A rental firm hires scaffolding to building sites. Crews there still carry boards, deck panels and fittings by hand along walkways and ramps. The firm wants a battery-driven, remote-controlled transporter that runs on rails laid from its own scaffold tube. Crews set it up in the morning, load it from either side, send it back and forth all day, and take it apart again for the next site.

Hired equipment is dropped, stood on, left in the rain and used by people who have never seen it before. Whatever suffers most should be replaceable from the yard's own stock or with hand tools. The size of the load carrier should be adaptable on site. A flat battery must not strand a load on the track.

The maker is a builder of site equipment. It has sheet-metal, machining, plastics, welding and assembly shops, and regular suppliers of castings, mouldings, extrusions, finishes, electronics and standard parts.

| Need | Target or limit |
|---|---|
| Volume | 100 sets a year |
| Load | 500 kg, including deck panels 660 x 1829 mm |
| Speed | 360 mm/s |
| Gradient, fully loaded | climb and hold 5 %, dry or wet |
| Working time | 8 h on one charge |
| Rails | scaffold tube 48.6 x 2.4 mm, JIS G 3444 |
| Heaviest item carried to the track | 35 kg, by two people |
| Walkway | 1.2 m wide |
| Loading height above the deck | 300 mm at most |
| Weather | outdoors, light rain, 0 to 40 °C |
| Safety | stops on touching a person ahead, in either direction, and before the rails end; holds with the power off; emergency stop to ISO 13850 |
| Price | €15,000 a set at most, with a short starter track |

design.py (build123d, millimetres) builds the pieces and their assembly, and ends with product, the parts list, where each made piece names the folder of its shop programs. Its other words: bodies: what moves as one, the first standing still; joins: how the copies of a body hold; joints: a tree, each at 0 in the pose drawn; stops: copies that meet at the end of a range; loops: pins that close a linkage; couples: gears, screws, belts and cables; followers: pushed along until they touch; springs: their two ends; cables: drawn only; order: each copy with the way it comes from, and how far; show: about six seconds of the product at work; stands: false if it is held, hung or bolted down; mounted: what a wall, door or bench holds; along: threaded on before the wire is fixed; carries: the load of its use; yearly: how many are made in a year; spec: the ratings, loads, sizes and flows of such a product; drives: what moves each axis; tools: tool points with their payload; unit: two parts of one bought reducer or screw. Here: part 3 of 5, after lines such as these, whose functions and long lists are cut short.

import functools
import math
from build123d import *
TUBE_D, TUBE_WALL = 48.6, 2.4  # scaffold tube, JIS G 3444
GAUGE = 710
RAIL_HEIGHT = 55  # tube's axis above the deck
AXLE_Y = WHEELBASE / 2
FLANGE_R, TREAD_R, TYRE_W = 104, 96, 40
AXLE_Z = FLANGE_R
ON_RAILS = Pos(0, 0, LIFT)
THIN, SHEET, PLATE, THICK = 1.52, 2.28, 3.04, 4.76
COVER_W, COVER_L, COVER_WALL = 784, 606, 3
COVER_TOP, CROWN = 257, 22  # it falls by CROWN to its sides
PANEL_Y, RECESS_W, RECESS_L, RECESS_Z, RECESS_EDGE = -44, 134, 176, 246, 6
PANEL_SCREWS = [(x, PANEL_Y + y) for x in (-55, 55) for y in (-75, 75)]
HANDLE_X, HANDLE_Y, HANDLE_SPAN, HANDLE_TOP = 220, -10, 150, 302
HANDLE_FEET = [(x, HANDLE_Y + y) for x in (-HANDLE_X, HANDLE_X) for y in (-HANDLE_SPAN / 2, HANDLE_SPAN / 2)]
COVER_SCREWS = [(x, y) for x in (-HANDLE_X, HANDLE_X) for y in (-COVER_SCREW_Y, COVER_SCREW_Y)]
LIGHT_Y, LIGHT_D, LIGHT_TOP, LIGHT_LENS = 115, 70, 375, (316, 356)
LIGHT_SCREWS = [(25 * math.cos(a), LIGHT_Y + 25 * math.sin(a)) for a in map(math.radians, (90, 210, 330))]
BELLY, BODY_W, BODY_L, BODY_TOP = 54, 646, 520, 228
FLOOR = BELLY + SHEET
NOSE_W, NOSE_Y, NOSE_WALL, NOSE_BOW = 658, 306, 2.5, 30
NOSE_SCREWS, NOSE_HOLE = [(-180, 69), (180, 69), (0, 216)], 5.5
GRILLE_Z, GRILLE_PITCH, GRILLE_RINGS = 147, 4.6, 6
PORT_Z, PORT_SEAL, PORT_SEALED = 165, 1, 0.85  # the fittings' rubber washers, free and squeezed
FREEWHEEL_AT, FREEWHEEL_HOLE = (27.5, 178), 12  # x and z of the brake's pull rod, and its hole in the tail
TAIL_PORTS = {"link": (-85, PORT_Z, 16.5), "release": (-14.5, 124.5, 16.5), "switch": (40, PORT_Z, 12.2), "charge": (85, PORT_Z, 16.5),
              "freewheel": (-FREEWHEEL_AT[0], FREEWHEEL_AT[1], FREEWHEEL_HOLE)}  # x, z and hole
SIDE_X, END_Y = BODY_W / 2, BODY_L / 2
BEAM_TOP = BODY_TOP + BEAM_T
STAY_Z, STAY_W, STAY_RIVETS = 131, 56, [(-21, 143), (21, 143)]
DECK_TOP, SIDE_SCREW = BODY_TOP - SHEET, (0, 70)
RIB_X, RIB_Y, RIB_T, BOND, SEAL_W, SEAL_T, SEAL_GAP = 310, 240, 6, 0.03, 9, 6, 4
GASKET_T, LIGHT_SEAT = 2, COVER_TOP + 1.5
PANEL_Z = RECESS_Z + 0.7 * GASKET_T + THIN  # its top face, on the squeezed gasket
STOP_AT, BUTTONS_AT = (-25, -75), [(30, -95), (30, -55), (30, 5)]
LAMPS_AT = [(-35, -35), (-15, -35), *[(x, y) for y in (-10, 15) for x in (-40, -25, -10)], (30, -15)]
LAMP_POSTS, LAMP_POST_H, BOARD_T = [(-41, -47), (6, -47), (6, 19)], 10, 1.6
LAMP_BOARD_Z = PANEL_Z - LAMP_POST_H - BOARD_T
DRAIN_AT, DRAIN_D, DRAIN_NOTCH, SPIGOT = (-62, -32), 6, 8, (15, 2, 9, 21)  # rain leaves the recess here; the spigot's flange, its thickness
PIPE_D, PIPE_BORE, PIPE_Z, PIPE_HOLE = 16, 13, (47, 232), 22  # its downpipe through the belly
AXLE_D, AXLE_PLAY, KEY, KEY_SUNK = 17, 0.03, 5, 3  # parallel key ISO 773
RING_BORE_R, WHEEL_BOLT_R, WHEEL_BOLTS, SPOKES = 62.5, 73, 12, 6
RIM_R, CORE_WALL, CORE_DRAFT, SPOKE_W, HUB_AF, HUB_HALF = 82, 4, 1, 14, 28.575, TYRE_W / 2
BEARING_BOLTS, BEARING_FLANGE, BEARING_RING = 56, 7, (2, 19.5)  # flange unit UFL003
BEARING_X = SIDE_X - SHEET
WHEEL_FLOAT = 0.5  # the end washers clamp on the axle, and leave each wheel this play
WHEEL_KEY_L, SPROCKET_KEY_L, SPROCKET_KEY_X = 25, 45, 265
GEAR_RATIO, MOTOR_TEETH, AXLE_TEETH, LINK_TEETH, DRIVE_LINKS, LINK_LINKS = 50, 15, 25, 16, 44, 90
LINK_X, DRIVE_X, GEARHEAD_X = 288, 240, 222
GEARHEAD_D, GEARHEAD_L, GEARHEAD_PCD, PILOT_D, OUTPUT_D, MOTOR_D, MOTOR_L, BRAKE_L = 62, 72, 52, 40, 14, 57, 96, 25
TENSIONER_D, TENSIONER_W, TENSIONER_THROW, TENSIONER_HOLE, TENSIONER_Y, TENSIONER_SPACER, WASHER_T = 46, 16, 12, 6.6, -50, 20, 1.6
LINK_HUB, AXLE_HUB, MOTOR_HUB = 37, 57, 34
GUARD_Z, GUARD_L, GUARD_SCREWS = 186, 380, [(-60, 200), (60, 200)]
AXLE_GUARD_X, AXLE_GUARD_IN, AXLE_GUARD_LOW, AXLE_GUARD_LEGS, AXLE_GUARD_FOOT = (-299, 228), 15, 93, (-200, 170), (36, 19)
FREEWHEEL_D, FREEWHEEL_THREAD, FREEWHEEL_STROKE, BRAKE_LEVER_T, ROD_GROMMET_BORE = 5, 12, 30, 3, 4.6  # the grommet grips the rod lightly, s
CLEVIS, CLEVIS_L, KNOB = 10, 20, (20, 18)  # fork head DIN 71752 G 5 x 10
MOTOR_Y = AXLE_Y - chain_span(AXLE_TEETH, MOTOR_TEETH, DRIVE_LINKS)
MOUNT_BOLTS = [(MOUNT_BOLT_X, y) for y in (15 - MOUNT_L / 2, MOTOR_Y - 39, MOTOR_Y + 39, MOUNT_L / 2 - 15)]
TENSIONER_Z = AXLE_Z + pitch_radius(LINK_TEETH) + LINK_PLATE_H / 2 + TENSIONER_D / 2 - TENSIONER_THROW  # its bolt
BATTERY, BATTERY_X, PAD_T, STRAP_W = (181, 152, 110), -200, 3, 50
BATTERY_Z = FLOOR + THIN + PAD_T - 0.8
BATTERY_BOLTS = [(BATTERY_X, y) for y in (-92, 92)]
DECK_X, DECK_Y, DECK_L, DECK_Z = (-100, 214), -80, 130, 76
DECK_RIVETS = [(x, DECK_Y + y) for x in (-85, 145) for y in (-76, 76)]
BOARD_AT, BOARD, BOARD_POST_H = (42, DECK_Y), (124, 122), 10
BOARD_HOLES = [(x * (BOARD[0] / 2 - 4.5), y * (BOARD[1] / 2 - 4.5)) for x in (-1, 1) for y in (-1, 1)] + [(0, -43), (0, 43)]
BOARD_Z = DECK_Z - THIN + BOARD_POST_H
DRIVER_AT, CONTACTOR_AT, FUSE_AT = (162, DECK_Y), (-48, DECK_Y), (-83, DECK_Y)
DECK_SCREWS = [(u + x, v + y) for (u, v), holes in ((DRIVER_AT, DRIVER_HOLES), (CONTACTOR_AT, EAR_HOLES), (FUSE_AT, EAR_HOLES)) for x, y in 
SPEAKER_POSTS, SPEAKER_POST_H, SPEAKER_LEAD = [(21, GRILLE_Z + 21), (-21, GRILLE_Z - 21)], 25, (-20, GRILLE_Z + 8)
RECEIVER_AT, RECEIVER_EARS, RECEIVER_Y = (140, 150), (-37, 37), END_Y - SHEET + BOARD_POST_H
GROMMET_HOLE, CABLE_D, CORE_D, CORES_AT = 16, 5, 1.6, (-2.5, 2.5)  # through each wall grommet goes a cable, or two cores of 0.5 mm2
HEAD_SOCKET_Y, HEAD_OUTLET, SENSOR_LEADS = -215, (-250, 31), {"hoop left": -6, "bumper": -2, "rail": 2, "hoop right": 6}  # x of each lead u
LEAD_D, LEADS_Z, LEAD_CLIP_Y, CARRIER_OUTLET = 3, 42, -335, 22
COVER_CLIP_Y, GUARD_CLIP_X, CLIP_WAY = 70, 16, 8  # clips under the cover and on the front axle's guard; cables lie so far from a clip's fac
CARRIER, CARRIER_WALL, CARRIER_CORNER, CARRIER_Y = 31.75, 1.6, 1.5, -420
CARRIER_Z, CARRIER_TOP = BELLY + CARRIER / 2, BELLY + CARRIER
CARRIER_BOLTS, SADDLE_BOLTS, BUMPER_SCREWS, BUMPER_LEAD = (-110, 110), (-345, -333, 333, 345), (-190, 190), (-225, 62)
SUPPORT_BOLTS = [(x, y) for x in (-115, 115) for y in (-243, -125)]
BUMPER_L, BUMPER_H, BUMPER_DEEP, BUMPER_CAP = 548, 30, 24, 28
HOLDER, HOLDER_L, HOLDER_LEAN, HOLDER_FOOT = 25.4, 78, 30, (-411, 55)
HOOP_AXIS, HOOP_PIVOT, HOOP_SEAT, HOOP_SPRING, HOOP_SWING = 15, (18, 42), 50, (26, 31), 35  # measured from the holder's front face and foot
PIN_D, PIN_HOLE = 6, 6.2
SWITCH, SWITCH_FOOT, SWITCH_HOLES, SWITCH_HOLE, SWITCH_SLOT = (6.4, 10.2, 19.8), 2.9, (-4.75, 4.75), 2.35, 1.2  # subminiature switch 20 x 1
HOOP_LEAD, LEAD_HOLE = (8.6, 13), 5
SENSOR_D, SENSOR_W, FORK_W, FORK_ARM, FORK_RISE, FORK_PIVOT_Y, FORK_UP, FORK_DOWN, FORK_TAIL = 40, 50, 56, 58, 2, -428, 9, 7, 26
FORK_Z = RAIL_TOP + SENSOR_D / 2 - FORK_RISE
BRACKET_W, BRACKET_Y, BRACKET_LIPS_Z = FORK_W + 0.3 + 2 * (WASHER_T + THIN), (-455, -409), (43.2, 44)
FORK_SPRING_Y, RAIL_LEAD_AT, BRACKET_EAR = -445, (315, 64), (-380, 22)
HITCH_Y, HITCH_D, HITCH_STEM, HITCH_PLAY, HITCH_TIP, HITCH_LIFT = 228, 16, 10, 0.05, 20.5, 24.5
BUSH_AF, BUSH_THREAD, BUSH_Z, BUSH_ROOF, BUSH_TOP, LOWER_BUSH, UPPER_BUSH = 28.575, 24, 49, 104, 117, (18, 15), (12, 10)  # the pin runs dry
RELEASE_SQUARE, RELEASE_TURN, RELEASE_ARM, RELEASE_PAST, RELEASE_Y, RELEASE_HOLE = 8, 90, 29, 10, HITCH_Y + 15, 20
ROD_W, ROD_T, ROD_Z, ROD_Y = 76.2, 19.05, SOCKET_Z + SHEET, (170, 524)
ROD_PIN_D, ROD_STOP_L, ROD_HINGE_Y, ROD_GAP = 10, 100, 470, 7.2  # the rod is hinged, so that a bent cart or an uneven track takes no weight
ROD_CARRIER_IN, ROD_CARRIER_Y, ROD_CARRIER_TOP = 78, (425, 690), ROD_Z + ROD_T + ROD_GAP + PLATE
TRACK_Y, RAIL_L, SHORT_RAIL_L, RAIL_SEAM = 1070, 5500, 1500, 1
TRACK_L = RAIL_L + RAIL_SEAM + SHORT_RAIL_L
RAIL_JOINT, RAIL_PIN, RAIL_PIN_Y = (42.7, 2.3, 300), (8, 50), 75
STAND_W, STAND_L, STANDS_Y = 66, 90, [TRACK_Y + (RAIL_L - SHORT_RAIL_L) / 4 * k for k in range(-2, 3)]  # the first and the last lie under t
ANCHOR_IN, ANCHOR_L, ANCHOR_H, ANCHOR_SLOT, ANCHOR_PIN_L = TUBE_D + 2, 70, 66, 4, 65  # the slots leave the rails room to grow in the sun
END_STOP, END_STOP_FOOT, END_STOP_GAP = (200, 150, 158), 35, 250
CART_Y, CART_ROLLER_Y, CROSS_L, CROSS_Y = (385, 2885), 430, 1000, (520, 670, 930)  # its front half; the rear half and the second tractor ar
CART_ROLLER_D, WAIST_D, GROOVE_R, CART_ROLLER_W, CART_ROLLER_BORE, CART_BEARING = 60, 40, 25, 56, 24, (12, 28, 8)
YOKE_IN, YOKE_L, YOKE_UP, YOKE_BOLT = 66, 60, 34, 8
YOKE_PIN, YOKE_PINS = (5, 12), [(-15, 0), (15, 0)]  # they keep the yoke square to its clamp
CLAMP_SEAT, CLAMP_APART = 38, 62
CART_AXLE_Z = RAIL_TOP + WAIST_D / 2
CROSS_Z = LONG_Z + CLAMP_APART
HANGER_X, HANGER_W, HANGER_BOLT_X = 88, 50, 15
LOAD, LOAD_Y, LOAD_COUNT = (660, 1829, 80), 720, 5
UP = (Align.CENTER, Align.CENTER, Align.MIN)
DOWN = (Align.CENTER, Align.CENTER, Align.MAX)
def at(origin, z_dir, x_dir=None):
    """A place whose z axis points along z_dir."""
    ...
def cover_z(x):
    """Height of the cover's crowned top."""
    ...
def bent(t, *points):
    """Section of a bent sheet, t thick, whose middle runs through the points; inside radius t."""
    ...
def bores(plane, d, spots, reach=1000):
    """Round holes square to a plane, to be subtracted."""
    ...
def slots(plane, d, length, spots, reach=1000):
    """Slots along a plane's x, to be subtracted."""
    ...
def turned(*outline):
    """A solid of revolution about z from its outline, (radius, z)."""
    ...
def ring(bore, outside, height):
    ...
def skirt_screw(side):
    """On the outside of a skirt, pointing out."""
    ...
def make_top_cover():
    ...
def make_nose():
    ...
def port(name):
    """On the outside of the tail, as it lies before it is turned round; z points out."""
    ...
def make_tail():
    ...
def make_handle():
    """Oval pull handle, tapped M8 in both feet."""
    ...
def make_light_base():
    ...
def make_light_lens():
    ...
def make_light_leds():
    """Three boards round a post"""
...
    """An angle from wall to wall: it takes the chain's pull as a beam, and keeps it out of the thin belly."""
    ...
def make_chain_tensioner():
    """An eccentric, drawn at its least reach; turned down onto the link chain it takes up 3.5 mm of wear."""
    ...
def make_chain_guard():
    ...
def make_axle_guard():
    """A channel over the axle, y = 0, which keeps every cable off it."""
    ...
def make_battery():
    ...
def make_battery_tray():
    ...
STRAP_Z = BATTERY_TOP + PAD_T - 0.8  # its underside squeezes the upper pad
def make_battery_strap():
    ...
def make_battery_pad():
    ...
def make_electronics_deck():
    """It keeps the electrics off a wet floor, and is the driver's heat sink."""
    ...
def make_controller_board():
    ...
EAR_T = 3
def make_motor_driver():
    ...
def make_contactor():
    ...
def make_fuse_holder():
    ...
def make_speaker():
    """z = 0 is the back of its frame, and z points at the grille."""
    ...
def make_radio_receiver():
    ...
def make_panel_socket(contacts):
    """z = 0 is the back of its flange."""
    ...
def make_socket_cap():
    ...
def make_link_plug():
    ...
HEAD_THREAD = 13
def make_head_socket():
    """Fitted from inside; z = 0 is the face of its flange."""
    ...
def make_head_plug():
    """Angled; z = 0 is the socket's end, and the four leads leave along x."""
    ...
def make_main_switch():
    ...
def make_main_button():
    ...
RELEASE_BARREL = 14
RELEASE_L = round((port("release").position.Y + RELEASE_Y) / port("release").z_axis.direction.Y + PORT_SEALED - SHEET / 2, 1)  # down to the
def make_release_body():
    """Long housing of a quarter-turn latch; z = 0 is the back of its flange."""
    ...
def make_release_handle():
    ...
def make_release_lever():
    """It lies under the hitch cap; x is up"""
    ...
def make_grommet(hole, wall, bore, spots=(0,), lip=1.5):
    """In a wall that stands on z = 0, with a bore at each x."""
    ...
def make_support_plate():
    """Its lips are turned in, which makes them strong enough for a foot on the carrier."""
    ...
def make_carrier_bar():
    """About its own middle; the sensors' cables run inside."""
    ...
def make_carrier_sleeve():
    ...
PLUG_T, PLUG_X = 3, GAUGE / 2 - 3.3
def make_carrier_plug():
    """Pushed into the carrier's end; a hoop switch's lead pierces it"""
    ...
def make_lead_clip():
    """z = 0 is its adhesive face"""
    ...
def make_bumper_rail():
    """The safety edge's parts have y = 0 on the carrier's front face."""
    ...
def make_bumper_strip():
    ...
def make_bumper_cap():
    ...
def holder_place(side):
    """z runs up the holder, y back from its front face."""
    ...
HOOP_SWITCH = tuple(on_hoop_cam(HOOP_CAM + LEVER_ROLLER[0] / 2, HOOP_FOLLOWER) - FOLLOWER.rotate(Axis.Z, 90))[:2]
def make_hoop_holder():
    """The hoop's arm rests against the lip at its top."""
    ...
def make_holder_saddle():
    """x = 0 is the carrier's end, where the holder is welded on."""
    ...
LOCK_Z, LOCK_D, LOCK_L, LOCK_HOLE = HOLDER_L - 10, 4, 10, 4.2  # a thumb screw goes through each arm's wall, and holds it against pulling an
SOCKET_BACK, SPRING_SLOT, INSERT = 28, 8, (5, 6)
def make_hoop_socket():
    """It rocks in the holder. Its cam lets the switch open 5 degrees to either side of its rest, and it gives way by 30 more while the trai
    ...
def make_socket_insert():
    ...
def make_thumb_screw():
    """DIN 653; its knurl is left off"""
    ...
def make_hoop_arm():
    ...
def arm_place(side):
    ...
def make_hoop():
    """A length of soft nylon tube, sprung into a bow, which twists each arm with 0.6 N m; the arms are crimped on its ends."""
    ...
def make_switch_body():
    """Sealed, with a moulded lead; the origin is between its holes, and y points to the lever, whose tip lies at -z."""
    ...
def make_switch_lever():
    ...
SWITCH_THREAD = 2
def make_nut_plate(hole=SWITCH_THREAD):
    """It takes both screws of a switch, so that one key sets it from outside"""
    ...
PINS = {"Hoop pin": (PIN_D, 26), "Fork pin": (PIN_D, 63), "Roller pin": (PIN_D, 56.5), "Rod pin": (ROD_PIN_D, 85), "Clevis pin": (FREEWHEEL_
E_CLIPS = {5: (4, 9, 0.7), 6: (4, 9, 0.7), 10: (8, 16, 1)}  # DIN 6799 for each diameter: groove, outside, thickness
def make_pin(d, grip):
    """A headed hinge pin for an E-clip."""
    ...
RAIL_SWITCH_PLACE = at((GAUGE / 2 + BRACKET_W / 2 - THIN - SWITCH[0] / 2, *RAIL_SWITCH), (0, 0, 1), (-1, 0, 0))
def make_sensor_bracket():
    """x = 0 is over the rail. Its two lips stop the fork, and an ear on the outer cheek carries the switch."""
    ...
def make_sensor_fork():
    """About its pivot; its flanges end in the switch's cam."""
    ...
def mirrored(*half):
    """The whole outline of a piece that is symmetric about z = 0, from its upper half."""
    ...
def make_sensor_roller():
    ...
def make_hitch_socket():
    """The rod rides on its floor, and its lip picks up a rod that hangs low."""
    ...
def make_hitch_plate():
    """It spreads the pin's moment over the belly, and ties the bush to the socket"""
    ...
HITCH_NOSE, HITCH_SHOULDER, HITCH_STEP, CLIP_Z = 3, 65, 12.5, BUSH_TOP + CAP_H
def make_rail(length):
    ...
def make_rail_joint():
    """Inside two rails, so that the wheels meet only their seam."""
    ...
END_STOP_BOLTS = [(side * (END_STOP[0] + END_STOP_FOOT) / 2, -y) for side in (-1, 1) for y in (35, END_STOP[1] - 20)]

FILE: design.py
def make_end_stop():
    """Bolted to the deck. Its face, y = 0, meets the bumper before the wheels can skid off wet rails"""
    width, length, height = END_STOP
    x = width / 2 - PLATE / 2
    with BuildPart() as stop:
        with BuildSketch(Plane.XY.offset(3 * PLATE)):
            add(bent(PLATE, (-x, -length), (-x, -PLATE / 2), (x, -PLATE / 2), (x, -length)))
        extrude(amount=height - 3 * PLATE)
        chamfer(stop.edges().filter_by(Axis.X).group_by(Axis.Z)[-1].group_by(Axis.Y)[0], length - 30)
        with BuildSketch(Plane.XZ.offset(length)):
            for side in (-1, 1):
                add(bent(PLATE, (side * x, 4 * PLATE), (side * x, PLATE / 2), (side * (width / 2 + END_STOP_FOOT), PLATE / 2)))
        extrude(amount=4 * PLATE - length)
        add(bores(Plane.XY, 11, END_STOP_BOLTS), mode=Mode.SUBTRACT)
    return stop.part


def make_rail_anchor():
    """Bolted to the deck under each end of a rail, which it holds down, and in place against the end stop; it stays below the wheels' flanges"""
    x, z = ANCHOR_IN / 2 + PLATE / 2, PLATE / 2
    with BuildPart() as anchor:
        with BuildSketch(Plane.XZ):
            add(bent(PLATE, (-x, ANCHOR_H), (-x, z), (x, z), (x, ANCHOR_H)))
        extrude(amount=ANCHOR_L / 2, both=True)
        chamfer(anchor.edges().filter_by(Axis.X).group_by(Axis.Z)[-1], 15)
        add(slots(Plane.YZ, RAIL_PIN[0] + 0.4, ANCHOR_SLOT, [(0, RAIL_HEIGHT)]), mode=Mode.SUBTRACT)
        add(bores(Plane.XY, 9, [(0, -ANCHOR_L / 4), (0, ANCHOR_L / 4)]), mode=Mode.SUBTRACT)
    return anchor.part


def make_rail_stand():
    y, z = STAND_L / 2 - PLATE / 2, PLATE / 2
    with BuildPart() as stand:
        with BuildSketch(Plane.YZ):
            add(bent(PLATE, (-y, RAIL_HEIGHT), (-y, z), (y, z), (y, RAIL_HEIGHT)))
        extrude(amount=STAND_W / 2, both=True)
        add(bores(Plane.XZ, TUBE_D + 0.2, [(0, RAIL_HEIGHT + 0.1)]), mode=Mode.SUBTRACT)
        add(bores(Plane.XY, 9, [(0, -STAND_L / 4), (0, STAND_L / 4)]), mode=Mode.SUBTRACT)  # for bolts through the deck
    return stand.part


@functools.cache
def clamp_jaws(seat):
    """One side of a scaffold clamp, shut: the tube runs along y, seat above the base."""
    r = TUBE_D / 2
    with BuildPart() as jaws:
        with BuildSketch(Plane.XZ):
            with Locations((0, seat)):
                Circle(r + 5)
            Polygon((-22, 0), (22, 0), (40, seat + 8), (30, seat + 18), (-44, seat - 8), (-44, seat - 20), align=None)
            with Locations((-30, seat + 21)):
                Rectangle(36, 6)
            with Locations((0, seat)):
                Circle(r, mode=Mode.SUBTRACT)
            with Locations((-33, seat + 5)):
                Rectangle(30, 22, mode=Mode.SUBTRACT)
        extrude(amount=19, both=True)
        with Locations((-37, 0, seat - 14)):  # swing bolt and its 17 mm nut
            Cylinder(5.5, 60, align=UP)
        with BuildSketch(Plane.XY.offset(seat + 24)):
            with Locations((-37, 0)):
                RegularPolygon(8.5, 6, major_radius=False)
        extrude(amount=11)
        with Locations(at((33, 0, seat + 8), (0, 1, 0)), at((-37, 0, seat - 14), (0, 1, 0))):
            Cylinder(4, 42)
    return jaws.part


def make_half_clamp():
    with BuildPart() as clamp:
        add(clamp_jaws(CLAMP_SEAT))
        Cylinder(5, 13, align=UP, mode=Mode.SUBTRACT)
        add(bores(Plane.XY, YOKE_PIN[0], YOKE_PINS, 9), mode=Mode.SUBTRACT)
    return clamp.part


def make_cross_clamp():
    """Right-angle clamp: the lower tube runs along y, the upper along x."""
    with BuildPart() as clamp:
        with Locations(Rot(0, 0, 90), Rot(180, 0, 0)):
            add(clamp_jaws(CLAMP_APART / 2))
    return clamp.part


def make_roller_yoke(pinned=True):
    """About the roller's axis."""
    x, z = YOKE_IN / 2 + THICK / 2, YOKE_UP + THICK / 2
    with BuildPart() as yoke:
        with BuildSketch(Plane.XZ):
            add(bent(THICK, (-x, -22), (-x, z), (x, z), (x, -22)))
        extrude(amount=YOKE_L / 2, both=True)
        chamfer(yoke.edges().filter_by(Axis.X).group_by(Axis.Z)[0], 15)
        add(bores(Plane.YZ, YOKE_BOLT + 0.4, [(0, 0)]), mode=Mode.SUBTRACT)
        add(bores(Plane.XY, 11, [(0, 0)]), mode=Mode.SUBTRACT)
        if pinned:
            add(bores(Plane.XY, YOKE_PIN[0], YOKE_PINS), mode=Mode.SUBTRACT)
    return yoke.part


SEAT_Z, SEAT_R = CART_ROLLER_W / 2 - CART_BEARING[2], (CART_BEARING[1] - 0.012) / 2  # M7
CART_ROLLER = mirrored((CART_ROLLER_BORE / 2, SEAT_Z), (SEAT_R, SEAT_Z), (SEAT_R, CART_ROLLER_W / 2 - 0.6), (SEAT_R + 0.6, CART_ROLLER_W / 2), (CART_ROLLER_D / 2 - 1, CART_ROLLER_W / 2),
                       (CART_ROLLER_D / 2, CART_ROLLER_W / 2 - 1))


def make_cart_roller():
    """Its groove follows the tube, so that it bears on a line."""
    with BuildPart() as roller:
        add(turned(*CART_ROLLER))
        Torus(WAIST_D / 2 + GROOVE_R, GROOVE_R, mode=Mode.SUBTRACT)
    return roller.part


def make_rod_hanger():
    low, high = ROD_CARRIER_TOP + THICK / 2, CROSS_Z - CLAMP_SEAT - THICK / 2
    half = [(ROD_W / 2, low), (HANGER_X - 26, high), (HANGER_X + 20, high)]
    with BuildPart() as hanger:
        with BuildSketch(Plane.XZ):
            add(bent(THICK, *[(-x, z) for x, z in half[::-1]], *half))
        extrude(amount=HANGER_W / 2, both=True)
        add(bores(Plane.XY, 9, [(-HANGER_BOLT_X, 0), (HANGER_BOLT_X, 0)]), mode=Mode.SUBTRACT)
        add(bores(Plane.XY, 11, [(-HANGER_X, 0), (HANGER_X, 0)]), mode=Mode.SUBTRACT)
    return hanger.part


def make_deck_panel():
    """The load: two side beams, a deck between them and a tube across each end."""
    width, length, height = LOAD
    with BuildPart() as panel:
        with BuildSketch(Plane.XZ):
            with Locations((-width / 2 + 16, height / 2), (width / 2 - 16, height / 2)):
                RectangleRounded(32, height, 4)
                Rectangle(26, height - 6, mode=Mode.SUBTRACT)
        extrude(amount=-length)
        with Locations((0, length / 2, height - 3)):
            Box(width - 62, length - 130, 3, align=DOWN)
        with Locations(*[at((0, y, 24), (1, 0, 0)) for y in (30, length - 30)]):
            Cylinder(19, width - 62)
        with Locations(*[(0, y, height - 20) for y in (70, length - 70)]):
            Box(width - 62, 12, 32)
        for y in (70, length - 70):
            add(bores(Plane.XZ.offset(-y), 18, [(0, height - 20)], 6), mode=Mode.SUBTRACT)
        with Locations(*[(x, y, 50) for x in (-24, 24) for y in (45, length - 45)]):
            Box(5, 50, 46)
        with Locations(*[(side * (width / 2 + 24), y, 48) for side in (-1, 1) for y in (150, length - 150)]):  # lugs
            Box(52, 22, 22)
    return panel.part


# ======== standard parts


def socketed(solid, key, top, depth):
    with BuildPart() as screw:
        add(solid)
        with BuildSketch(Plane.XY.offset(top)):
            RegularPolygon(key / 2, 6, major_radius=False)
        extrude(amount=-depth, mode=Mode.SUBTRACT)
    return screw.part


def shank(d, length):
    return (0, -length), (0.39 * d, -length), (d / 2, 0.11 * d - length), (d / 2, 0)


def make_button_screw(d, length):
    """ISO 7380"""
    head, height, key = {3: (5.7, 1.65, 2), 4: (7.6, 2.2, 2.5), 5: (9.5, 2.75, 3), 6: (10.5, 3.3, 4), 8: (14, 4.4, 5)}[d]
    with BuildPart() as screw:
        with BuildSketch(Plane.XZ):
            with BuildLine():
                Polyline((0.66 * key, height), (0, height), *shank(d, length), (head / 2, 0), (head / 2, 0.15 * height))
                RadiusArc((head / 2, 0.15 * height), (0.66 * key, height), -0.7 * head)
            make_face()
        revolve(axis=Axis.Z)
    return socketed(screw.part, key, height, 0.6 * height)


def make_cap_screw(d, length):
    """ISO 4762"""
    head, key = {2: (3.8, 1.5), 4: (7, 3), 5: (8.5, 4), 8: (13, 6)}[d]
    return socketed(turned(*shank(d, length), (head / 2, 0), (head / 2, 0.9 * d), (0.45 * head, d), (0, d)), key, d, 0.55 * d)


def make_countersunk_screw(length):
    """ISO 10642 M5"""
    return socketed(turned(*shank(5, length)[:3], (2.5, -3.1), (5.6, 0), (0, 0)), 3, 0, 2.2)


def make_set_screw(d, length):
    """ISO 4026"""
    return socketed(turned(*shank(d, length), (0, 0)), d / 2, 0, 0.39 * length)


def hexagon(flats, height):
    with BuildPart() as prism:
        with BuildSketch():
            RegularPolygon(flats / 2, 6, major_radius=False)
        extrude(amount=height)
    return prism.part


HEX_HEADS = {8: (13, 5.3), 10: (16, 6.4)}  # across flats, high


def make_hex_bolt(d, length):
    """ISO 4017"""
    flats, height = HEX_HEADS[d]
    with BuildPart() as bolt:
        add(hexagon(flats, height))
        add(turned(*shank(d, length), (0, 0)))
    return bolt.part


def make_nut(d, flats, height, collar=0):
    """ISO 4032, or with the collar of its nylon insert ISO 10511"""
    with BuildPart() as nut:
        add(hexagon(flats, height))
        if collar:
            Cylinder(0.46 * flats, height + collar, align=UP)
        Cylinder(d / 2, 4 * height, mode=Mode.SUBTRACT)
    return nut.part


def make_lock_nut(d):
    return make_nut(d, *{3: (5.5, 2.4, 1.6), 5: (8, 4.7, 1.5), 6: (10, 5.2, 1.8), 8: (13, 6.8, 2.4)}[d])


PANEL_NUTS = {16: (1, 19, 2.5), 12: (0.75, 14, 2)}  # pitch, across flats, thick


def make_panel_nut(d):
    return make_nut(d, *PANEL_NUTS[d][1:])


def make_clinch_nut(d):
    body, height, neck = {3: (6.3, 1.5, 4.2), 4: (7.9, 2, 5.4), 5: (8.7, 2, 6.4), 6: (11, 4, 8.7)}[d]
    return turned((d / 2, -0.9), (neck / 2, -0.9), (neck / 2, 0), (body / 2, 0), (body / 2, height), (d / 2, height))


def make_rivet(grip):
    """Blind rivet 4 mm with a dome head, as set"""
    return turned((1.2, 1.7), (2.7, 1.4), (4.2, 0.6), (4.2, 0), (2, 0), (2, -grip), (2.9, -grip - 1), (2.9, -grip - 2), (2.1, -grip - 4), (0, -grip - 4), (0, 0.5), (1.2, 0.5))


def make_e_clip(d):
    """DIN 6799"""
    groove, outside, thick = E_CLIPS[d]
    with BuildPart() as clip:
        add(ring(groove, outside, thick))
        Box(0.82 * groove, outside, 4, align=(Align.CENTER, Align.MIN, Align.CENTER), mode=Mode.SUBTRACT)
    return clip.part


def make_spring_pin(d, length):
    """ISO 8752, as driven in; about its middle"""
    with BuildPart() as pin:
        add(turned(*mirrored((0.31 * d, length / 2), (0.45 * d, length / 2), (d / 2, length / 2 - 0.2 * d))))
        Box(0.12 * d, d, length, align=(Align.CENTER, Align.MAX, Align.CENTER), mode=Mode.SUBTRACT)
    return pin.part


SEAT_NUT = 1.5  # the small springs sit on clinch nuts, and the screws in these guide them
HOOP_SPRING_L = HOOP_SPRING[0] - THIN - SEAT_NUT
FORK_SPRING_L = BELLY - THIN - FORK_Z - FORK_UP - 2 * SEAT_NUT
HITCH_SPRING_L = BUSH_ROOF - HITCH_SHOULDER
SPRINGS = {"Hoop spring": (0.7, 6.5, 12, 29, HOOP_SPRING_L), "Fork spring": (0.6, 6.5, 9, 24, FORK_SPRING_L), "Hitch spring": (1.1, 15.5, 8, 58, HITCH_SPRING_L)}  # wire, outside, coils, free, fitted


def coil(name):
    wire, outside, _, _, fitted = SPRINGS[name]
    return ring(outside - 2 * wire, outside, fitted)


def make_hoop_spring():
    return coil("Hoop spring")


def make_fork_spring():
    return coil("Fork spring")


def make_hitch_spring():
    return coil("Hitch spring")


# ======== places

X, Y, Z = Vector(1, 0, 0), Vector(0, 1, 0), Vector(0, 0, 1)
SIDES, ABOUT = (-1, 1), Rot(0, 0, 180)
ENDS, TRACK_ENDS = [ON_RAILS, Pos(0, sum(CART_Y), 0) * ABOUT * ON_RAILS], [Location(), Pos(0, 2 * TRACK_Y, 0) * ABOUT]


def each(piece, places, ends=ENDS):
    """Copies at the places of the first end of the set, then at those of the second."""
    return [end * place * piece for end in ends for place in places]


def pair(piece):
    return [end * piece for end in ENDS]


def lying(z, spots, way=Z):
    """Places at (x, y) and the height z, pointing up or down."""
    return [at((x, y, z), way) for x, y in spots]


def on_end(side, y, spots, out=1):
    """Places at (x, z) on the front or rear wall, y from the middle."""
    return [at((x, side * y, z), Y * side * out) for x, z in spots]


def on_side(side, x, spots, out=1):
    """Places at (y, z) on the left or right wall, x from the middle."""
    return [at((side * x, y, z), X * side * out, Z) for y, z in spots]


def shifted(places, z, flip=False):
    return [place * Pos(0, 0, z) * Rot(180 * flip, 0, 0) for place in places]


AXLES = [Pos(0, y, AXLE_Z) for y in (-AXLE_Y, AXLE_Y)]
WHEELS = [axle * at((side * GAUGE / 2, 0, 0), X * side, Z) for axle in AXLES for side in SIDES]
BEARINGS = [axle * at((side * BEARING_X, 0, 0), -X * side, Y * side) for axle in AXLES for side in SIDES]
BEARING_SCREWS = [bearing * Pos(x, 0, 0) for bearing in BEARINGS for x in (-BEARING_BOLTS / 2, BEARING_BOLTS / 2)]
WHEEL_SCREWS = [wheel * spot for wheel in WHEELS for spot in PolarLocations(WHEEL_BOLT_R, WHEEL_BOLTS).locations]
RING_Z = TYRE_W / 2 + SHEET
LINK_SPROCKETS = [axle * at((LINK_X, 0, 0), -X, Z) for axle in AXLES]
AXLE_SPROCKET = AXLES[1] * at((DRIVE_X, 0, 0), X, Z)
DRIVE_PINS = chain_pins(AXLE_TEETH, MOTOR_TEETH, DRIVE_LINKS)
AXLE_TURN = math.degrees(math.atan2(DRIVE_PINS[0].X, DRIVE_PINS[0].Y))
MOTOR_PIN = next(p - X * (AXLE_Y - MOTOR_Y) for p in DRIVE_PINS if p.X > AXLE_Y - MOTOR_Y + 3)
MOTOR = at((GEARHEAD_X, MOTOR_Y, AXLE_Z), X, Z)
OUTPUT = MOTOR * Rot(0, 0, math.degrees(math.atan2(MOTOR_PIN.X, MOTOR_PIN.Y)))
MOTOR_SPROCKET = OUTPUT * Pos(0, 0, DRIVE_X - GEARHEAD_X)
TENSIONER = at((BEARING_X, TENSIONER_Y, TENSIONER_Z), -X, -Z)  # along its bolt, from the side plate inward
SHOE_Z = TENSIONER_SPACER + 2 * WASHER_T
CORNERS = [at((x * SIDE_X, y * (END_Y - SHEET), z), X * x, -Y * y if x * y * inward < 0 else Z * inward) for x in SIDES for y in SIDES for z, inward in ((FLOOR, 1), (DECK_TOP, -1))]
HANDLE_SEALS = [at((x, y, cover_z(x) - COVER_WALL), (cover_z(x - 0.5) - cover_z(x + 0.5), 0, 1), Y) * Rot(0, 0, 90) for x, y in HANDLE_FEET]
BOARD_POSTS = [(BOARD_AT[0] + x, BOARD_AT[1] + y) for x, y in BOARD_HOLES]
RECEIVER_SCREWS = [(RECEIVER_AT[0] + x, RECEIVER_AT[1]) for x in RECEIVER_EARS]
SPEAKER_Y = END_Y - SHEET + SPEAKER_POST_H

PORTS = {name: ABOUT * port(name) * Pos(0, 0, PORT_SEALED) for name in TAIL_PORTS}
PORT_BACK = PORT_SEALED + NOSE_WALL + 0.03
HEAD_SOCKET = at((0, HEAD_SOCKET_Y, FLOOR + PORT_SEALED), -Z, -Y)
WIDE_PORTS = [PORTS[name] for name in ("link", "charge", "release")]
RELEASE_LEVER = PORTS["release"] * Pos(0, 0, -RELEASE_L - SHEET)
BUTTON_Z, STOP_Z = PANEL_Z + PORT_SEALED, PANEL_Z + 0.8 + PORT_SEALED
SKIRT_SCREWS = [skirt_screw(side) for side in SIDES]
HOLDERS = [holder_place(side) for side in SIDES]
SWITCHES = [*[holder_place(side) * Pos(side * (HOLDER / 2 - THIN - SWITCH[0] / 2), *HOOP_SWITCH) * Rot(90, 0, 0) for side in SIDES], RAIL_SWITCH_PLACE]
SWITCH_WALLS = [switch * at((side * (SWITCH[0] / 2 + THIN), 0, 0), X * side, Z) for switch, side in zip(SWITCHES, (-1, 1, -1))]
CABLE_GROMMETS = on_end(-1, END_Y - SHEET, [RECEIVER_AT]) + on_end(1, END_Y - SHEET, [REAR_GROMMETS["link"]])
CORE_GROMMETS = [at((SPEAKER_LEAD[0], SHEET - END_Y, SPEAKER_LEAD[1]), -Y, Z), *[at((REAR_GROMMETS[name][0], END_Y - SHEET, PORT_Z), Y, X) for name in ("switch", "charge")]]
LEAD_GROMMETS = [*[holder_place(side) * at((-side * HOLDER / 2, *HOOP_LEAD), X * side) for side in SIDES], at((RAIL_LEAD_AT[0], CARRIER_Y + CARRIER / 2, RAIL_LEAD_AT[1]), -Y)]
HOOP_PINS = [holder_place(side) * at((side * HOLDER / 2, *HOOP_PIVOT), X * side, Y * -side) for side in SIDES]
LOCKS = [holder * at((0, SOCKET_BACK, LOCK_Z), Y) for holder in HOLDERS]
HOOP_SPRINGS = [holder * at((0, THIN, HOOP_SPRING[1]), Y) for holder in HOLDERS]
FORK = Pos(GAUGE / 2, FORK_PIVOT_Y, FORK_Z)
FORK_SEATS = [at((GAUGE / 2, FORK_SPRING_Y, z), way) for z, way in ((BELLY - THIN, -Z), (FORK_Z + FORK_UP, Z))]
FORK_PIN, ROLLER_PIN = FORK * at((BRACKET_W / 2, 0, 0), X, Y), FORK * at((FORK_W / 2, -FORK_ARM, FORK_RISE), X, Y)
ROD_PIN = at((ROD_CARRIER_IN / 2 + PLATE, ROD_HINGE_Y, ROD_Z + ROD_T / 2), X, Y)
FREEWHEEL = at((FREEWHEEL_AT[0], 0, FREEWHEEL_AT[1]), Y, X)  # z runs along the rod, from the tractor's middle
CLEVIS_PIN = FREEWHEEL * at((CLEVIS / 2, 0, CLEVIS_Y), X, Z)
CLIPS = [pin * Pos(0, 0, -PINS[name][1] - E_CLIPS[PINS[name][0]][2] - 0.02)
         for pin, name in zip([*HOOP_PINS, FORK_PIN, ROLLER_PIN, CLEVIS_PIN, ROD_PIN], ("Hoop pin", "Hoop pin", "Fork pin", "Roller pin", "Clevis pin", "Rod pin"))]
LEAD_CLIPS = [Pos(0, LEAD_CLIP_Y, BELLY - SHEET), at((GUARD_CLIP_X, -AXLE_Y, AXLE_Z + AXLE_GUARD_IN + THIN), -Z, X), at((0, COVER_CLIP_Y, COVER_TOP - COVER_WALL), Z, Y)]
BUMPER = Pos(0, CARRIER_Y - CARRIER / 2, CARRIER_Z)
HITCH = Pos(0, HITCH_Y, 0)
YOKE_SPOTS = [(side * GAUGE / 2, CART_ROLLER_Y) for side in SIDES]
CART_ROLLERS = [at((x, y, CART_AXLE_Z), X * math.copysign(1, x)) for x, y in YOKE_SPOTS]
CART_BEARINGS = [roller * Pos(0, 0, z) for roller in CART_ROLLERS for z in (SEAT_Z, -CART_ROLLER_W / 2)]
HANGER_SPOTS = [(side * HANGER_X, y) for y in CROSS_Y[:2] for side in SIDES]
LOAD_Z = CROSS_Z + TUBE_D / 2
RAILS, SEAM_Y = Pos(GAUGE / 2, TRACK_Y - TRACK_L / 2, RAIL_HEIGHT), SHORT_RAIL_L + RAIL_SEAM / 2  # the right side; the left is turned round, so that the joints are staggered
RAIL_PINS = [RAILS * at((0, SEAM_Y + side * (RAIL_PIN_Y + RAIL_SEAM / 2), 0), X, Y) for side in SIDES]
ANCHORS = [RAILS * Pos(0, y, -RAIL_HEIGHT) for y in (RAIL_PIN_Y, TRACK_L - RAIL_PIN_Y)]
END_STOP_Y = TRACK_Y - TRACK_L / 2 - END_STOP_GAP

if __name__ == "__main__":
    stand, deck_panel, washer6, lock6, clinch5, clinch6 = make_rail_stand(), make_deck_panel(), ring(6.4, 18, WASHER_T), make_lock_nut(6), make_clinch_nut(5), make_clinch_nut(6)
    screw3, screw4, clinch3, clinch4, cap = make_button_screw(3, 8), make_button_screw(4, 10), make_clinch_nut(3), make_clinch_nut(4), make_button_cap()
    post, nut16, seal16, rivet, thin_rivet = ring(3, 4.2, BOARD_POST_H), make_panel_nut(16), ring(16, 19, PORT_SEAL), make_rivet(2 * SHEET), make_rivet(SHEET + THIN)
    assembly = Compound(children=[
        *[Pos(side * GAUGE / 2, y, 0) * stand for y in STANDS_Y for side in SIDES],  # Rail stand
        *each(make_rail(RAIL_L), [RAILS * Pos(0, TRACK_L - RAIL_L, 0)], TRACK_ENDS),  # Rail
        *each(make_rail(SHORT_RAIL_L), [RAILS], TRACK_ENDS),  # Short rail
        *each(make_rail_joint(), [RAILS * Pos(0, SEAM_Y - RAIL_JOINT[2] / 2, 0)], TRACK_ENDS),  # Rail joint
        *each(make_spring_pin(*RAIL_PIN), RAIL_PINS, TRACK_ENDS),  # Rail pin
        *each(make_rail_anchor(), ANCHORS, TRACK_ENDS),  # Rail anchor
        *each(make_spring_pin(RAIL_PIN[0], ANCHOR_PIN_L), [anchor * at((0, 0, RAIL_HEIGHT), X, Y) for anchor in ANCHORS], TRACK_ENDS),  # Anchor pin
        *each(make_end_stop(), [Pos(0, END_STOP_Y, 0)], TRACK_ENDS),  # End stop
        *pair(make_chassis_tray()),  # Chassis tray
        *pair(make_right_side_plate()),  # Right side plate
        *pair(ABOUT * make_left_side_plate()),  # Left side plate
        *each(rivet, lying(BELLY, FLOOR_RIVETS, -Z) + lying(BODY_TOP, TOP_RIVETS) + on_end(-1, END_Y, END_RIVETS) + on_end(1, END_Y, END_RIVETS)),  # Chassis rivet
        *each(make_corner_seal(), CORNERS),  # Corner seal
        *each(clinch5, lying(DECK_TOP, COVER_SCREWS, -Z)),  # Cover nut
        *each(clinch5, on_side(-1, BEARING_X, [SIDE_SCREW], -1) + on_side(1, BEARING_X, [SIDE_SCREW], -1)),  # Side nut
        *each(make_button_screw(5, 8), on_side(-1, SIDE_X, [SIDE_SCREW]) + on_side(1, SIDE_X, [SIDE_SCREW])),  # Side screw
        *each(clinch4, on_end(-1, END_Y - SHEET, NOSE_SCREWS, -1) + on_end(1, END_Y - SHEET, NOSE_SCREWS, -1)),  # Nose nut
        *each(make_skirt_stay(), [ABOUT, Location()]),  # Skirt stay
        *each(thin_rivet, on_side(-1, SIDE_X + THIN, STAY_RIVETS) + on_side(1, SIDE_X + THIN, STAY_RIVETS)),  # Stay rivet
        *each(clinch4, shifted(SKIRT_SCREWS, -COVER_WALL - THIN, True)),  # Stay nut
        *pair(make_lid_seal()),  # Lid seal
        *each(make_grommet(GROMMET_HOLE, SHEET, CABLE_D), CABLE_GROMMETS),  # Wall grommet
        *each(make_grommet(GROMMET_HOLE, SHEET, CORE_D, CORES_AT), CORE_GROMMETS),  # Twin grommet
        *each(make_grommet(RELEASE_HOLE, SHEET, RELEASE_BARREL), on_end(1, END_Y - SHEET, [REAR_GROMMETS["release"]])),  # Release grommet
        *each(make_grommet(GROMMET_HOLE, SHEET, ROD_GROMMET_BORE), on_end(1, END_Y - SHEET, [FREEWHEEL_AT])),  # Rod grommet
        *each(make_grommet(PIPE_HOLE, SHEET, PIPE_D - 0.6), lying(BELLY, [DRAIN_AT])),  # Drain grommet
        *each(ring(PIPE_BORE, PIPE_D, PIPE_Z[1] - PIPE_Z[0]), lying(PIPE_Z[0], [DRAIN_AT])),  # Drain pipe
        *each(make_grommet(LEAD_HOLE, THIN, LEAD_D), LEAD_GROMMETS),  # Lead grommet
        *each(make_bearing_housing(), BEARINGS),  # Bearing housing
        *each(ring(23.1, 35, 10), shifted(BEARINGS, BEARING_RING[0])),  # Bearing outer ring
        *each(make_bearing_inner_ring(), BEARINGS),  # Bearing inner ring
        *each(make_set_screw(4, 6), [bearing * grub * Pos(0, 0, (AXLE_D - AXLE_PLAY) / 2 + 6) for bearing in BEARINGS for grub in GRUBS]),  # Bearing set screw
        *each(make_button_screw(6, 20), shifted(BEARING_SCREWS, -SHEET, True)),  # Bearing bolt
        *each(lock6, shifted(BEARING_SCREWS, BEARING_FLANGE)),  # Bearing nut
        *each(make_axle(), AXLES),  # Axle
        *each(make_key(SPROCKET_KEY_L), [axle * Pos(SPROCKET_KEY_X, 0, AXLE_D / 2 - KEY_SUNK) for axle in AXLES]),  # Sprocket key
        *each(make_key(WHEEL_KEY_L), [axle * Pos(side * GAUGE / 2, 0, AXLE_D / 2 - KEY_SUNK) for axle in AXLES for side in SIDES]),  # Wheel key
        *each(make_sprocket(LINK_TEETH, AXLE_D, LINK_HUB), LINK_SPROCKETS),  # Link sprocket
        *pair(AXLE_SPROCKET * make_sprocket(AXLE_TEETH, AXLE_D, AXLE_HUB, AXLE_TURN)),  # Axle sprocket
        *pair(MOTOR_SPROCKET * make_sprocket(MOTOR_TEETH, OUTPUT_D, MOTOR_HUB)),  # Motor sprocket
        *each(make_set_screw(5, 8), [hub * at((d / 2 + KEY - KEY_SUNK + 8, 0, SET_SCREW_Z), X) for hub, d in zip([*LINK_SPROCKETS, AXLE_SPROCKET, MOTOR_SPROCKET], [AXLE_D] * 3 + [OUTPUT_D])]),  # Sprocket set screw
        *pair(AXLES[1] * at((LINK_X, 0, 0), -X, -Y) * make_chain(LINK_TEETH, LINK_TEETH, LINK_LINKS)),  # Link chain
        *pair(AXLES[1] * at((DRIVE_X, 0, 0), -X, -Y) * make_chain(AXLE_TEETH, MOTOR_TEETH, DRIVE_LINKS)),  # Drive chain
        *pair(TENSIONER * Pos(-TENSIONER_THROW, 0, SHOE_Z) * make_chain_tensioner()),  # Chain tensioner
        *each(ring(6.4, 12, TENSIONER_SPACER), shifted([TENSIONER], WASHER_T)),  # Tensioner spacer
        *each(make_button_screw(6, 55), shifted([TENSIONER], -SHEET - WASHER_T, True)),  # Tensioner bolt
        *each(washer6, [TENSIONER * Pos(0, 0, z) for z in (-SHEET - WASHER_T, 0, SHOE_Z - WASHER_T, SHOE_Z + TENSIONER_W)]),  # Tensioner washer
        *each(lock6, shifted([TENSIONER], SHOE_Z + TENSIONER_W + WASHER_T)),  # Tensioner nut
        *pair(make_chain_guard()),  # Chain guard
        *each(clinch4, on_side(1, BEARING_X - THIN, GUARD_SCREWS, -1)),  # Guard nut
        *each(screw4, on_side(1, SIDE_X, GUARD_SCREWS)),  # Guard screw
        *each(make_axle_guard(), [Pos(0, y, 0) for y in (-AXLE_Y, AXLE_Y)]),  # Axle guard
        *each(thin_rivet, lying(BELLY, AXLE_GUARD_RIVETS, -Z)),  # Guard rivet
        *pair(make_motor_mount()),  # Motor mount
        *pair(MOTOR * make_gearhead()),  # Gearhead
        *pair(OUTPUT * make_output_shaft()),  # Output shaft
        *pair(MOTOR * make_motor_stator()),  # Motor stator
        *pair(MOTOR * make_motor_rotor()),  # Motor rotor
        *pair(MOTOR * make_brake()),  # Brake
        *pair(MOTOR * Rot(0, 0, BRAKE_LEAN) * make_brake_lever()),  # Brake lever
        *pair(FREEWHEEL * Pos(0, 0, CLEVIS_Y) * make_clevis()),  # Clevis
        *pair(CLEVIS_PIN * make_pin(*PINS["Clevis pin"])),  # Clevis pin
        *pair(FREEWHEEL * Pos(0, 0, FREEWHEEL_Y[0]) * make_freewheel_rod()),  # Freewheel rod
        *pair(FREEWHEEL * Pos(0, 0, KNOB_Y) * make_freewheel_knob()),  # Freewheel knob
        *pair(ABOUT * port("freewheel") * Pos(0, 0, -NOSE_WALL) * make_grommet(FREEWHEEL_HOLE, NOSE_WALL, FREEWHEEL_D + 0.2, lip=0.8)),  # Tail bush
        *each(make_cap_screw(5, 12), [MOTOR * Pos(x, y, PLATE) for x, y in GEARHEAD_SCREWS]),  # Gearhead screw
        *each(clinch6, lying(FLOOR + PLATE, MOUNT_BOLTS)),  # Mount nut
        *each(washer6, lying(BELLY, MOUNT_BOLTS, -Z)),  # Mount washer
        *each(make_button_screw(6, 12), lying(BELLY - WASHER_T, MOUNT_BOLTS, -Z)),  # Mount bolt
        *each(make_v_ring(), shifted(WHEELS, SIDE_X - GAUGE / 2)),  # Axle seal
        *each(make_wheel_hub(), WHEELS),  # Wheel hub
        *each(make_wheel_core(), WHEELS),  # Wheel core
        *each(make_tyre(), WHEELS),  # Tyre
        *each(make_flange_ring(), [wheel * Pos(0, 0, z) for wheel in WHEELS for z in (-RING_Z, TYRE_W / 2)]),  # Flange ring
        *each(make_button_screw(5, 50), shifted(WHEEL_SCREWS, RING_Z)),  # Wheel bolt
        *each(make_nut(5, 8, 4.7), shifted(WHEEL_SCREWS, -RING_Z, True)),  # Wheel nut
        *each(ring(8.4, 24, 2), shifted(WHEELS, HUB_HALF + WHEEL_FLOAT)),  # Axle washer
        *each(make_button_screw(8, 16), shifted(WHEELS, HUB_HALF + WHEEL_FLOAT + 2)),  # Axle screw
        *each(turned((0, 0), (3, 0), (3, 15.4), (2.4, 16), (0, 16)), lying(BELLY, BATTERY_BOLTS)),  # Battery stud
        *each(lock6, lying(FLOOR + 2 * THIN, BATTERY_BOLTS)),  # Battery nut
        *pair(Pos(BATTERY_X, 0, FLOOR) * make_battery_tray()),  # Battery tray
        *each(make_battery_pad(), [Pos(BATTERY_X, 0, z) for z in (FLOOR + THIN, STRAP_Z - PAD_T)]),  # Battery pad
        *pair(Pos(BATTERY_X, 0, BATTERY_Z) * make_battery()),  # Battery
        *pair(Pos(BATTERY_X, 0, 0) * make_battery_strap()),  # Battery strap
        *pair(make_electronics_deck()),  # Electronics deck
        *each(thin_rivet, lying(BELLY, DECK_RIVETS, -Z)),  # Deck rivet
        *each(clinch4, lying(DECK_Z - THIN, DECK_SCREWS, -Z)),  # Deck nut
        *each(screw4, lying(DECK_Z + EAR_T, DECK_SCREWS)),  # Deck screw
        *each(post, lying(DECK_Z - THIN, BOARD_POSTS)),  # Board post
        *pair(Pos(*BOARD_AT, BOARD_Z) * make_controller_board()),  # Controller board
        *each(screw3, lying(BOARD_Z + BOARD_T, BOARD_POSTS)),  # Board screw
        *pair(Pos(*DRIVER_AT, DECK_Z) * make_motor_driver()),  # Motor driver
        *pair(Pos(*CONTACTOR_AT, DECK_Z) * make_contactor()),  # Contactor
        *pair(Pos(*FUSE_AT, DECK_Z) * make_fuse_holder()),  # Fuse holder
        *each(ring(3, 4.2, SPEAKER_POST_H), on_end(-1, END_Y - SHEET, SPEAKER_POSTS)),  # Speaker post
        *pair(at((0, -SPEAKER_Y, GRILLE_Z), -Y, X) * make_speaker()),  # Speaker
        *each(screw3, on_end(-1, SPEAKER_Y + 2, SPEAKER_POSTS)),  # Speaker screw
        *pair(at((RECEIVER_AT[0], -RECEIVER_Y, RECEIVER_AT[1]), -Y, X) * make_radio_receiver()),  # Radio receiver
        *each(post, on_end(-1, END_Y - SHEET, RECEIVER_SCREWS)),  # Receiver post
        *each(screw3, on_end(-1, RECEIVER_Y + EAR_T, RECEIVER_SCREWS)),  # Receiver screw
        *pair(make_nose()),  # Nose
        *pair(ABOUT * make_tail()),  # Tail
        *each(screw4, on_end(-1, END_Y + NOSE_WALL, NOSE_SCREWS) + on_end(1, END_Y + NOSE_WALL, NOSE_SCREWS)),  # Nose screw
        *pair(PORTS["link"] * make_panel_socket(7)),  # Link socket
        *pair(PORTS["charge"] * make_panel_socket(2)),  # Charge socket
        *pair(HEAD_SOCKET * make_head_socket()),  # Head socket
        *each(seal16, [*shifted(WIDE_PORTS, 0, True), HEAD_SOCKET]),  # Socket seal
        *each(nut16, shifted(WIDE_PORTS, -PORT_BACK, True) + shifted([HEAD_SOCKET], PORT_SEALED + SHEET)),  # Socket nut
        *pair(PORTS["link"] * make_link_plug()),  # Link plug
        *pair(PORTS["charge"] * make_socket_cap()),  # Socket cap
        *pair(HEAD_SOCKET * Pos(0, 0, HEAD_THREAD) * make_head_plug()),  # Head plug
        *pair(PORTS["switch"] * make_main_switch()),  # Main switch
        *pair(PORTS["switch"] * make_main_button()),  # Main button
        *each(ring(12, 15, PORT_SEAL), shifted([PORTS["switch"]], 0, True)),  # Switch seal
        *each(make_panel_nut(12), shifted([PORTS["switch"]], -PORT_BACK, True)),  # Switch nut
        *pair(PORTS["release"] * make_release_body()),  # Release body
        *pair(PORTS["release"] * make_release_handle()),  # Release handle
        *pair(RELEASE_LEVER * make_release_lever()),  # Release lever
        *each(ring(5.3, 15, 1.2), shifted([RELEASE_LEVER], 0, True)),  # Release washer
        *each(make_button_screw(5, 10), shifted([RELEASE_LEVER], -1.2, True)),  # Release screw
        *pair(make_top_cover()),  # Top cover
        *each(make_cover_block(), [at((x, y, BEAM_TOP), Z, X * x) for x, y in COVER_SCREWS]),  # Cover block
        *each(make_drain_spigot(), lying(RECESS_Z - COVER_WALL, [DRAIN_AT])),  # Drain spigot
        *each(make_end_rib(), [Pos(0, side * RIB_Y, 0) for side in SIDES]),  # End rib
        *each(make_side_rib(), [Pos(side * RIB_X, 0, 0) for side in SIDES]),  # Side rib
        *each(make_handle_beam(), [Pos(side * HANDLE_X, 0, BODY_TOP) for side in SIDES]),  # Handle beam
        *each(make_handle(), [Pos(side * HANDLE_X, HANDLE_Y, BEAM_TOP) for side in SIDES]),  # Handle
        *each(make_handle_seal(), HANDLE_SEALS),  # Handle seal
        *each(make_button_screw(8, 20), lying(BODY_TOP, HANDLE_FEET, -Z)),  # Handle screw
        *each(make_countersunk_screw(30), lying(cover_z(HANDLE_X), COVER_SCREWS)),  # Cover screw
        *each(screw4, SKIRT_SCREWS),  # Skirt screw
        *pair(Pos(0, LIGHT_Y, LIGHT_SEAT - GASKET_T) * make_light_gasket()),  # Light gasket
        *pair(Pos(0, LIGHT_Y, LIGHT_SEAT) * make_light_base()),  # Signal light base
        *pair(Pos(0, LIGHT_Y, LIGHT_LENS[0]) * make_light_lens()),  # Signal light lens
        *pair(Pos(0, LIGHT_Y, LIGHT_LENS[0]) * make_light_leds()),  # Signal light LEDs
        *pair(Pos(0, LIGHT_Y, LIGHT_LENS[1]) * make_light_cap()),  # Signal light cap
        *each(make_button_screw(4, 14), [at((x, y, cover_z(abs(x) + 2) - COVER_WALL), -Z) for x, y in LIGHT_SCREWS]),  # Light screw
        *pair(Pos(0, 0, RECESS_Z) * make_panel_gasket()),  # Panel gasket
        *pair(Pos(0, 0, PANEL_Z) * make_control_panel()),  # Control panel
        *each(make_button_screw(3, 12), lying(PANEL_Z, PANEL_SCREWS)),  # Panel screw
        *each(make_lock_nut(3), lying(RECESS_Z - COVER_WALL, PANEL_SCREWS, -Z)),  # Panel nut
        *each(make_blind_post(), lying(PANEL_Z, LAMP_POSTS, -Z)),  # Lamp post
        *pair(Pos(0, 0, LAMP_BOARD_Z) * make_lamp_board()),  # Lamp board
        *each(make_button_screw(3, 5), lying(LAMP_BOARD_Z, LAMP_POSTS, -Z)),  # Lamp board screw
        *each(make_light_pipe(), lying(PANEL_Z, LAMPS_AT)),  # Light pipe
        *pair(Pos(*STOP_AT, PANEL_Z) * ring(16.2, 45, 0.8)),  # Stop disc
        *pair(Pos(*STOP_AT, STOP_Z) * make_stop_body()),  # Emergency stop body
        *pair(Pos(*STOP_AT, STOP_Z) * make_stop_head()),  # Emergency stop head

        *each(seal16, lying(STOP_Z, [STOP_AT], -Z) + lying(BUTTON_Z, BUTTONS_AT, -Z)),  # Button seal
        *each(make_button_body(), lying(BUTTON_Z, BUTTONS_AT)),  # Button body
        *each(cap, lying(BUTTON_Z, BUTTONS_AT[:2])),  # Run button
        *each(cap, lying(BUTTON_Z, BUTTONS_AT[2:])),  # Reset button
        *each(nut16, lying(PANEL_Z - THIN, [STOP_AT, *BUTTONS_AT], -Z)),  # Button nut
        *pair(make_support_plate()),  # Support plate
        *each(clinch6, lying(FLOOR, SUPPORT_BOLTS)),  # Support nut
        *each(make_button_screw(6, 10), lying(BELLY - SHEET, SUPPORT_BOLTS, -Z)),  # Support bolt
        *pair(Pos(0, CARRIER_Y, CARRIER_Z) * make_carrier_bar()),  # Carrier bar
        *each(make_carrier_sleeve(), [Pos(x, CARRIER_Y, BELLY) for x in CARRIER_BOLTS + SADDLE_BOLTS]),  # Carrier sleeve
        *each(make_carrier_plug(), [at((side * PLUG_X, CARRIER_Y, CARRIER_Z), X, Y) for side in SIDES]),  # Carrier plug
        *pair(Pos(0, CARRIER_Y, BELLY - SHEET) * make_grommet(CARRIER_OUTLET, SHEET + CARRIER_WALL, 17)),  # Carrier grommet
        *each(make_lead_clip(), LEAD_CLIPS),  # Lead clip
        *each(make_cap_screw(5, 45), [Pos(x, CARRIER_Y, CARRIER_TOP) for x in CARRIER_BOLTS]),  # Carrier bolt
        *each(make_lock_nut(5), [at((x, CARRIER_Y, BELLY - SHEET), -Z) for x in CARRIER_BOLTS]),  # Carrier nut
        *pair(BUMPER * make_bumper_rail()),  # Bumper rail
        *pair(BUMPER * make_bumper_strip()),  # Bumper strip
        *each(make_bumper_cap(), [BUMPER * Pos(side * (BUMPER_L - BUMPER_CAP) / 2, 0, 0) for side in SIDES]),  # Bumper cap
        *each(screw4, [at((x, CARRIER_Y - CARRIER / 2 + CARRIER_WALL, CARRIER_Z), Y) for x in BUMPER_SCREWS]),  # Bumper screw
        *each(make_holder_saddle(), [at((side * GAUGE / 2, CARRIER_Y, CARRIER_TOP), Z, X * side) for side in SIDES]),  # Holder saddle
        *each(make_cap_screw(4, 40), [Pos(x, CARRIER_Y, CARRIER_TOP + THIN) for x in SADDLE_BOLTS]),  # Saddle bolt
        *each(make_nut(4, 7, 3.2), [at((x, CARRIER_Y, BELLY - THIN * (x > 0)), -Z) for x in SADDLE_BOLTS]),  # Saddle nut
        *each(make_hoop_holder(), HOLDERS),  # Hoop holder
        *each(clinch3, HOOP_SPRINGS + FORK_SEATS),  # Spring nut
        *each(make_button_screw(3, 6), shifted(HOOP_SPRINGS + FORK_SEATS, -THIN, True)),  # Spring screw
        *each(make_hoop_spring(), shifted(HOOP_SPRINGS, SEAT_NUT)),  # Hoop spring
        *each(make_switch_body(), SWITCHES),  # Sensor switch
        *each(make_switch_lever(), SWITCHES),  # Switch lever
        *each(make_cap_screw(SWITCH_THREAD, 10), [wall * Pos(x, 0, 0) for wall in SWITCH_WALLS for x in SWITCH_HOLES]),  # Switch screw
        *each(make_nut_plate(), shifted(SWITCH_WALLS, -THIN - SWITCH[0], True)),  # Nut plate
        *each(make_hoop_socket(), HOLDERS),  # Hoop socket
        *each(make_socket_insert(), LOCKS),  # Socket insert
        *each(make_pin(*PINS["Hoop pin"]), HOOP_PINS),  # Hoop pin
        *each(make_hoop_arm(), [arm_place(side) for side in SIDES]),  # Hoop arm
        *each(make_thumb_screw(), LOCKS),  # Thumb screw
        *pair(make_hoop()),  # Hoop
        *pair(Pos(GAUGE / 2, 0, 0) * make_sensor_bracket()),  # Sensor bracket
        *pair(FORK * make_sensor_fork()),  # Sensor fork
        *pair(FORK_SEATS[1] * Pos(0, 0, SEAT_NUT) * make_fork_spring()),  # Fork spring
        *pair(FORK_PIN * make_pin(*PINS["Fork pin"])),  # Fork pin
        *pair(ROLLER_PIN * make_pin(*PINS["Roller pin"])),  # Roller pin
        *pair(FORK * at((0, -FORK_ARM, FORK_RISE), X) * make_sensor_roller()),  # Sensor roller
        *each(ring(6.4, 12, WASHER_T), [FORK * at((side * FORK_W / 2, 0, 0), X * side) for side in SIDES]),  # Fork washer
        *each(make_e_clip(PIN_D), CLIPS[:5]),  # Pin clip
        *pair(make_hitch_socket()),  # Hitch socket
        *pair(Pos(0, 0, FLOOR) * make_hitch_plate()),  # Hitch plate
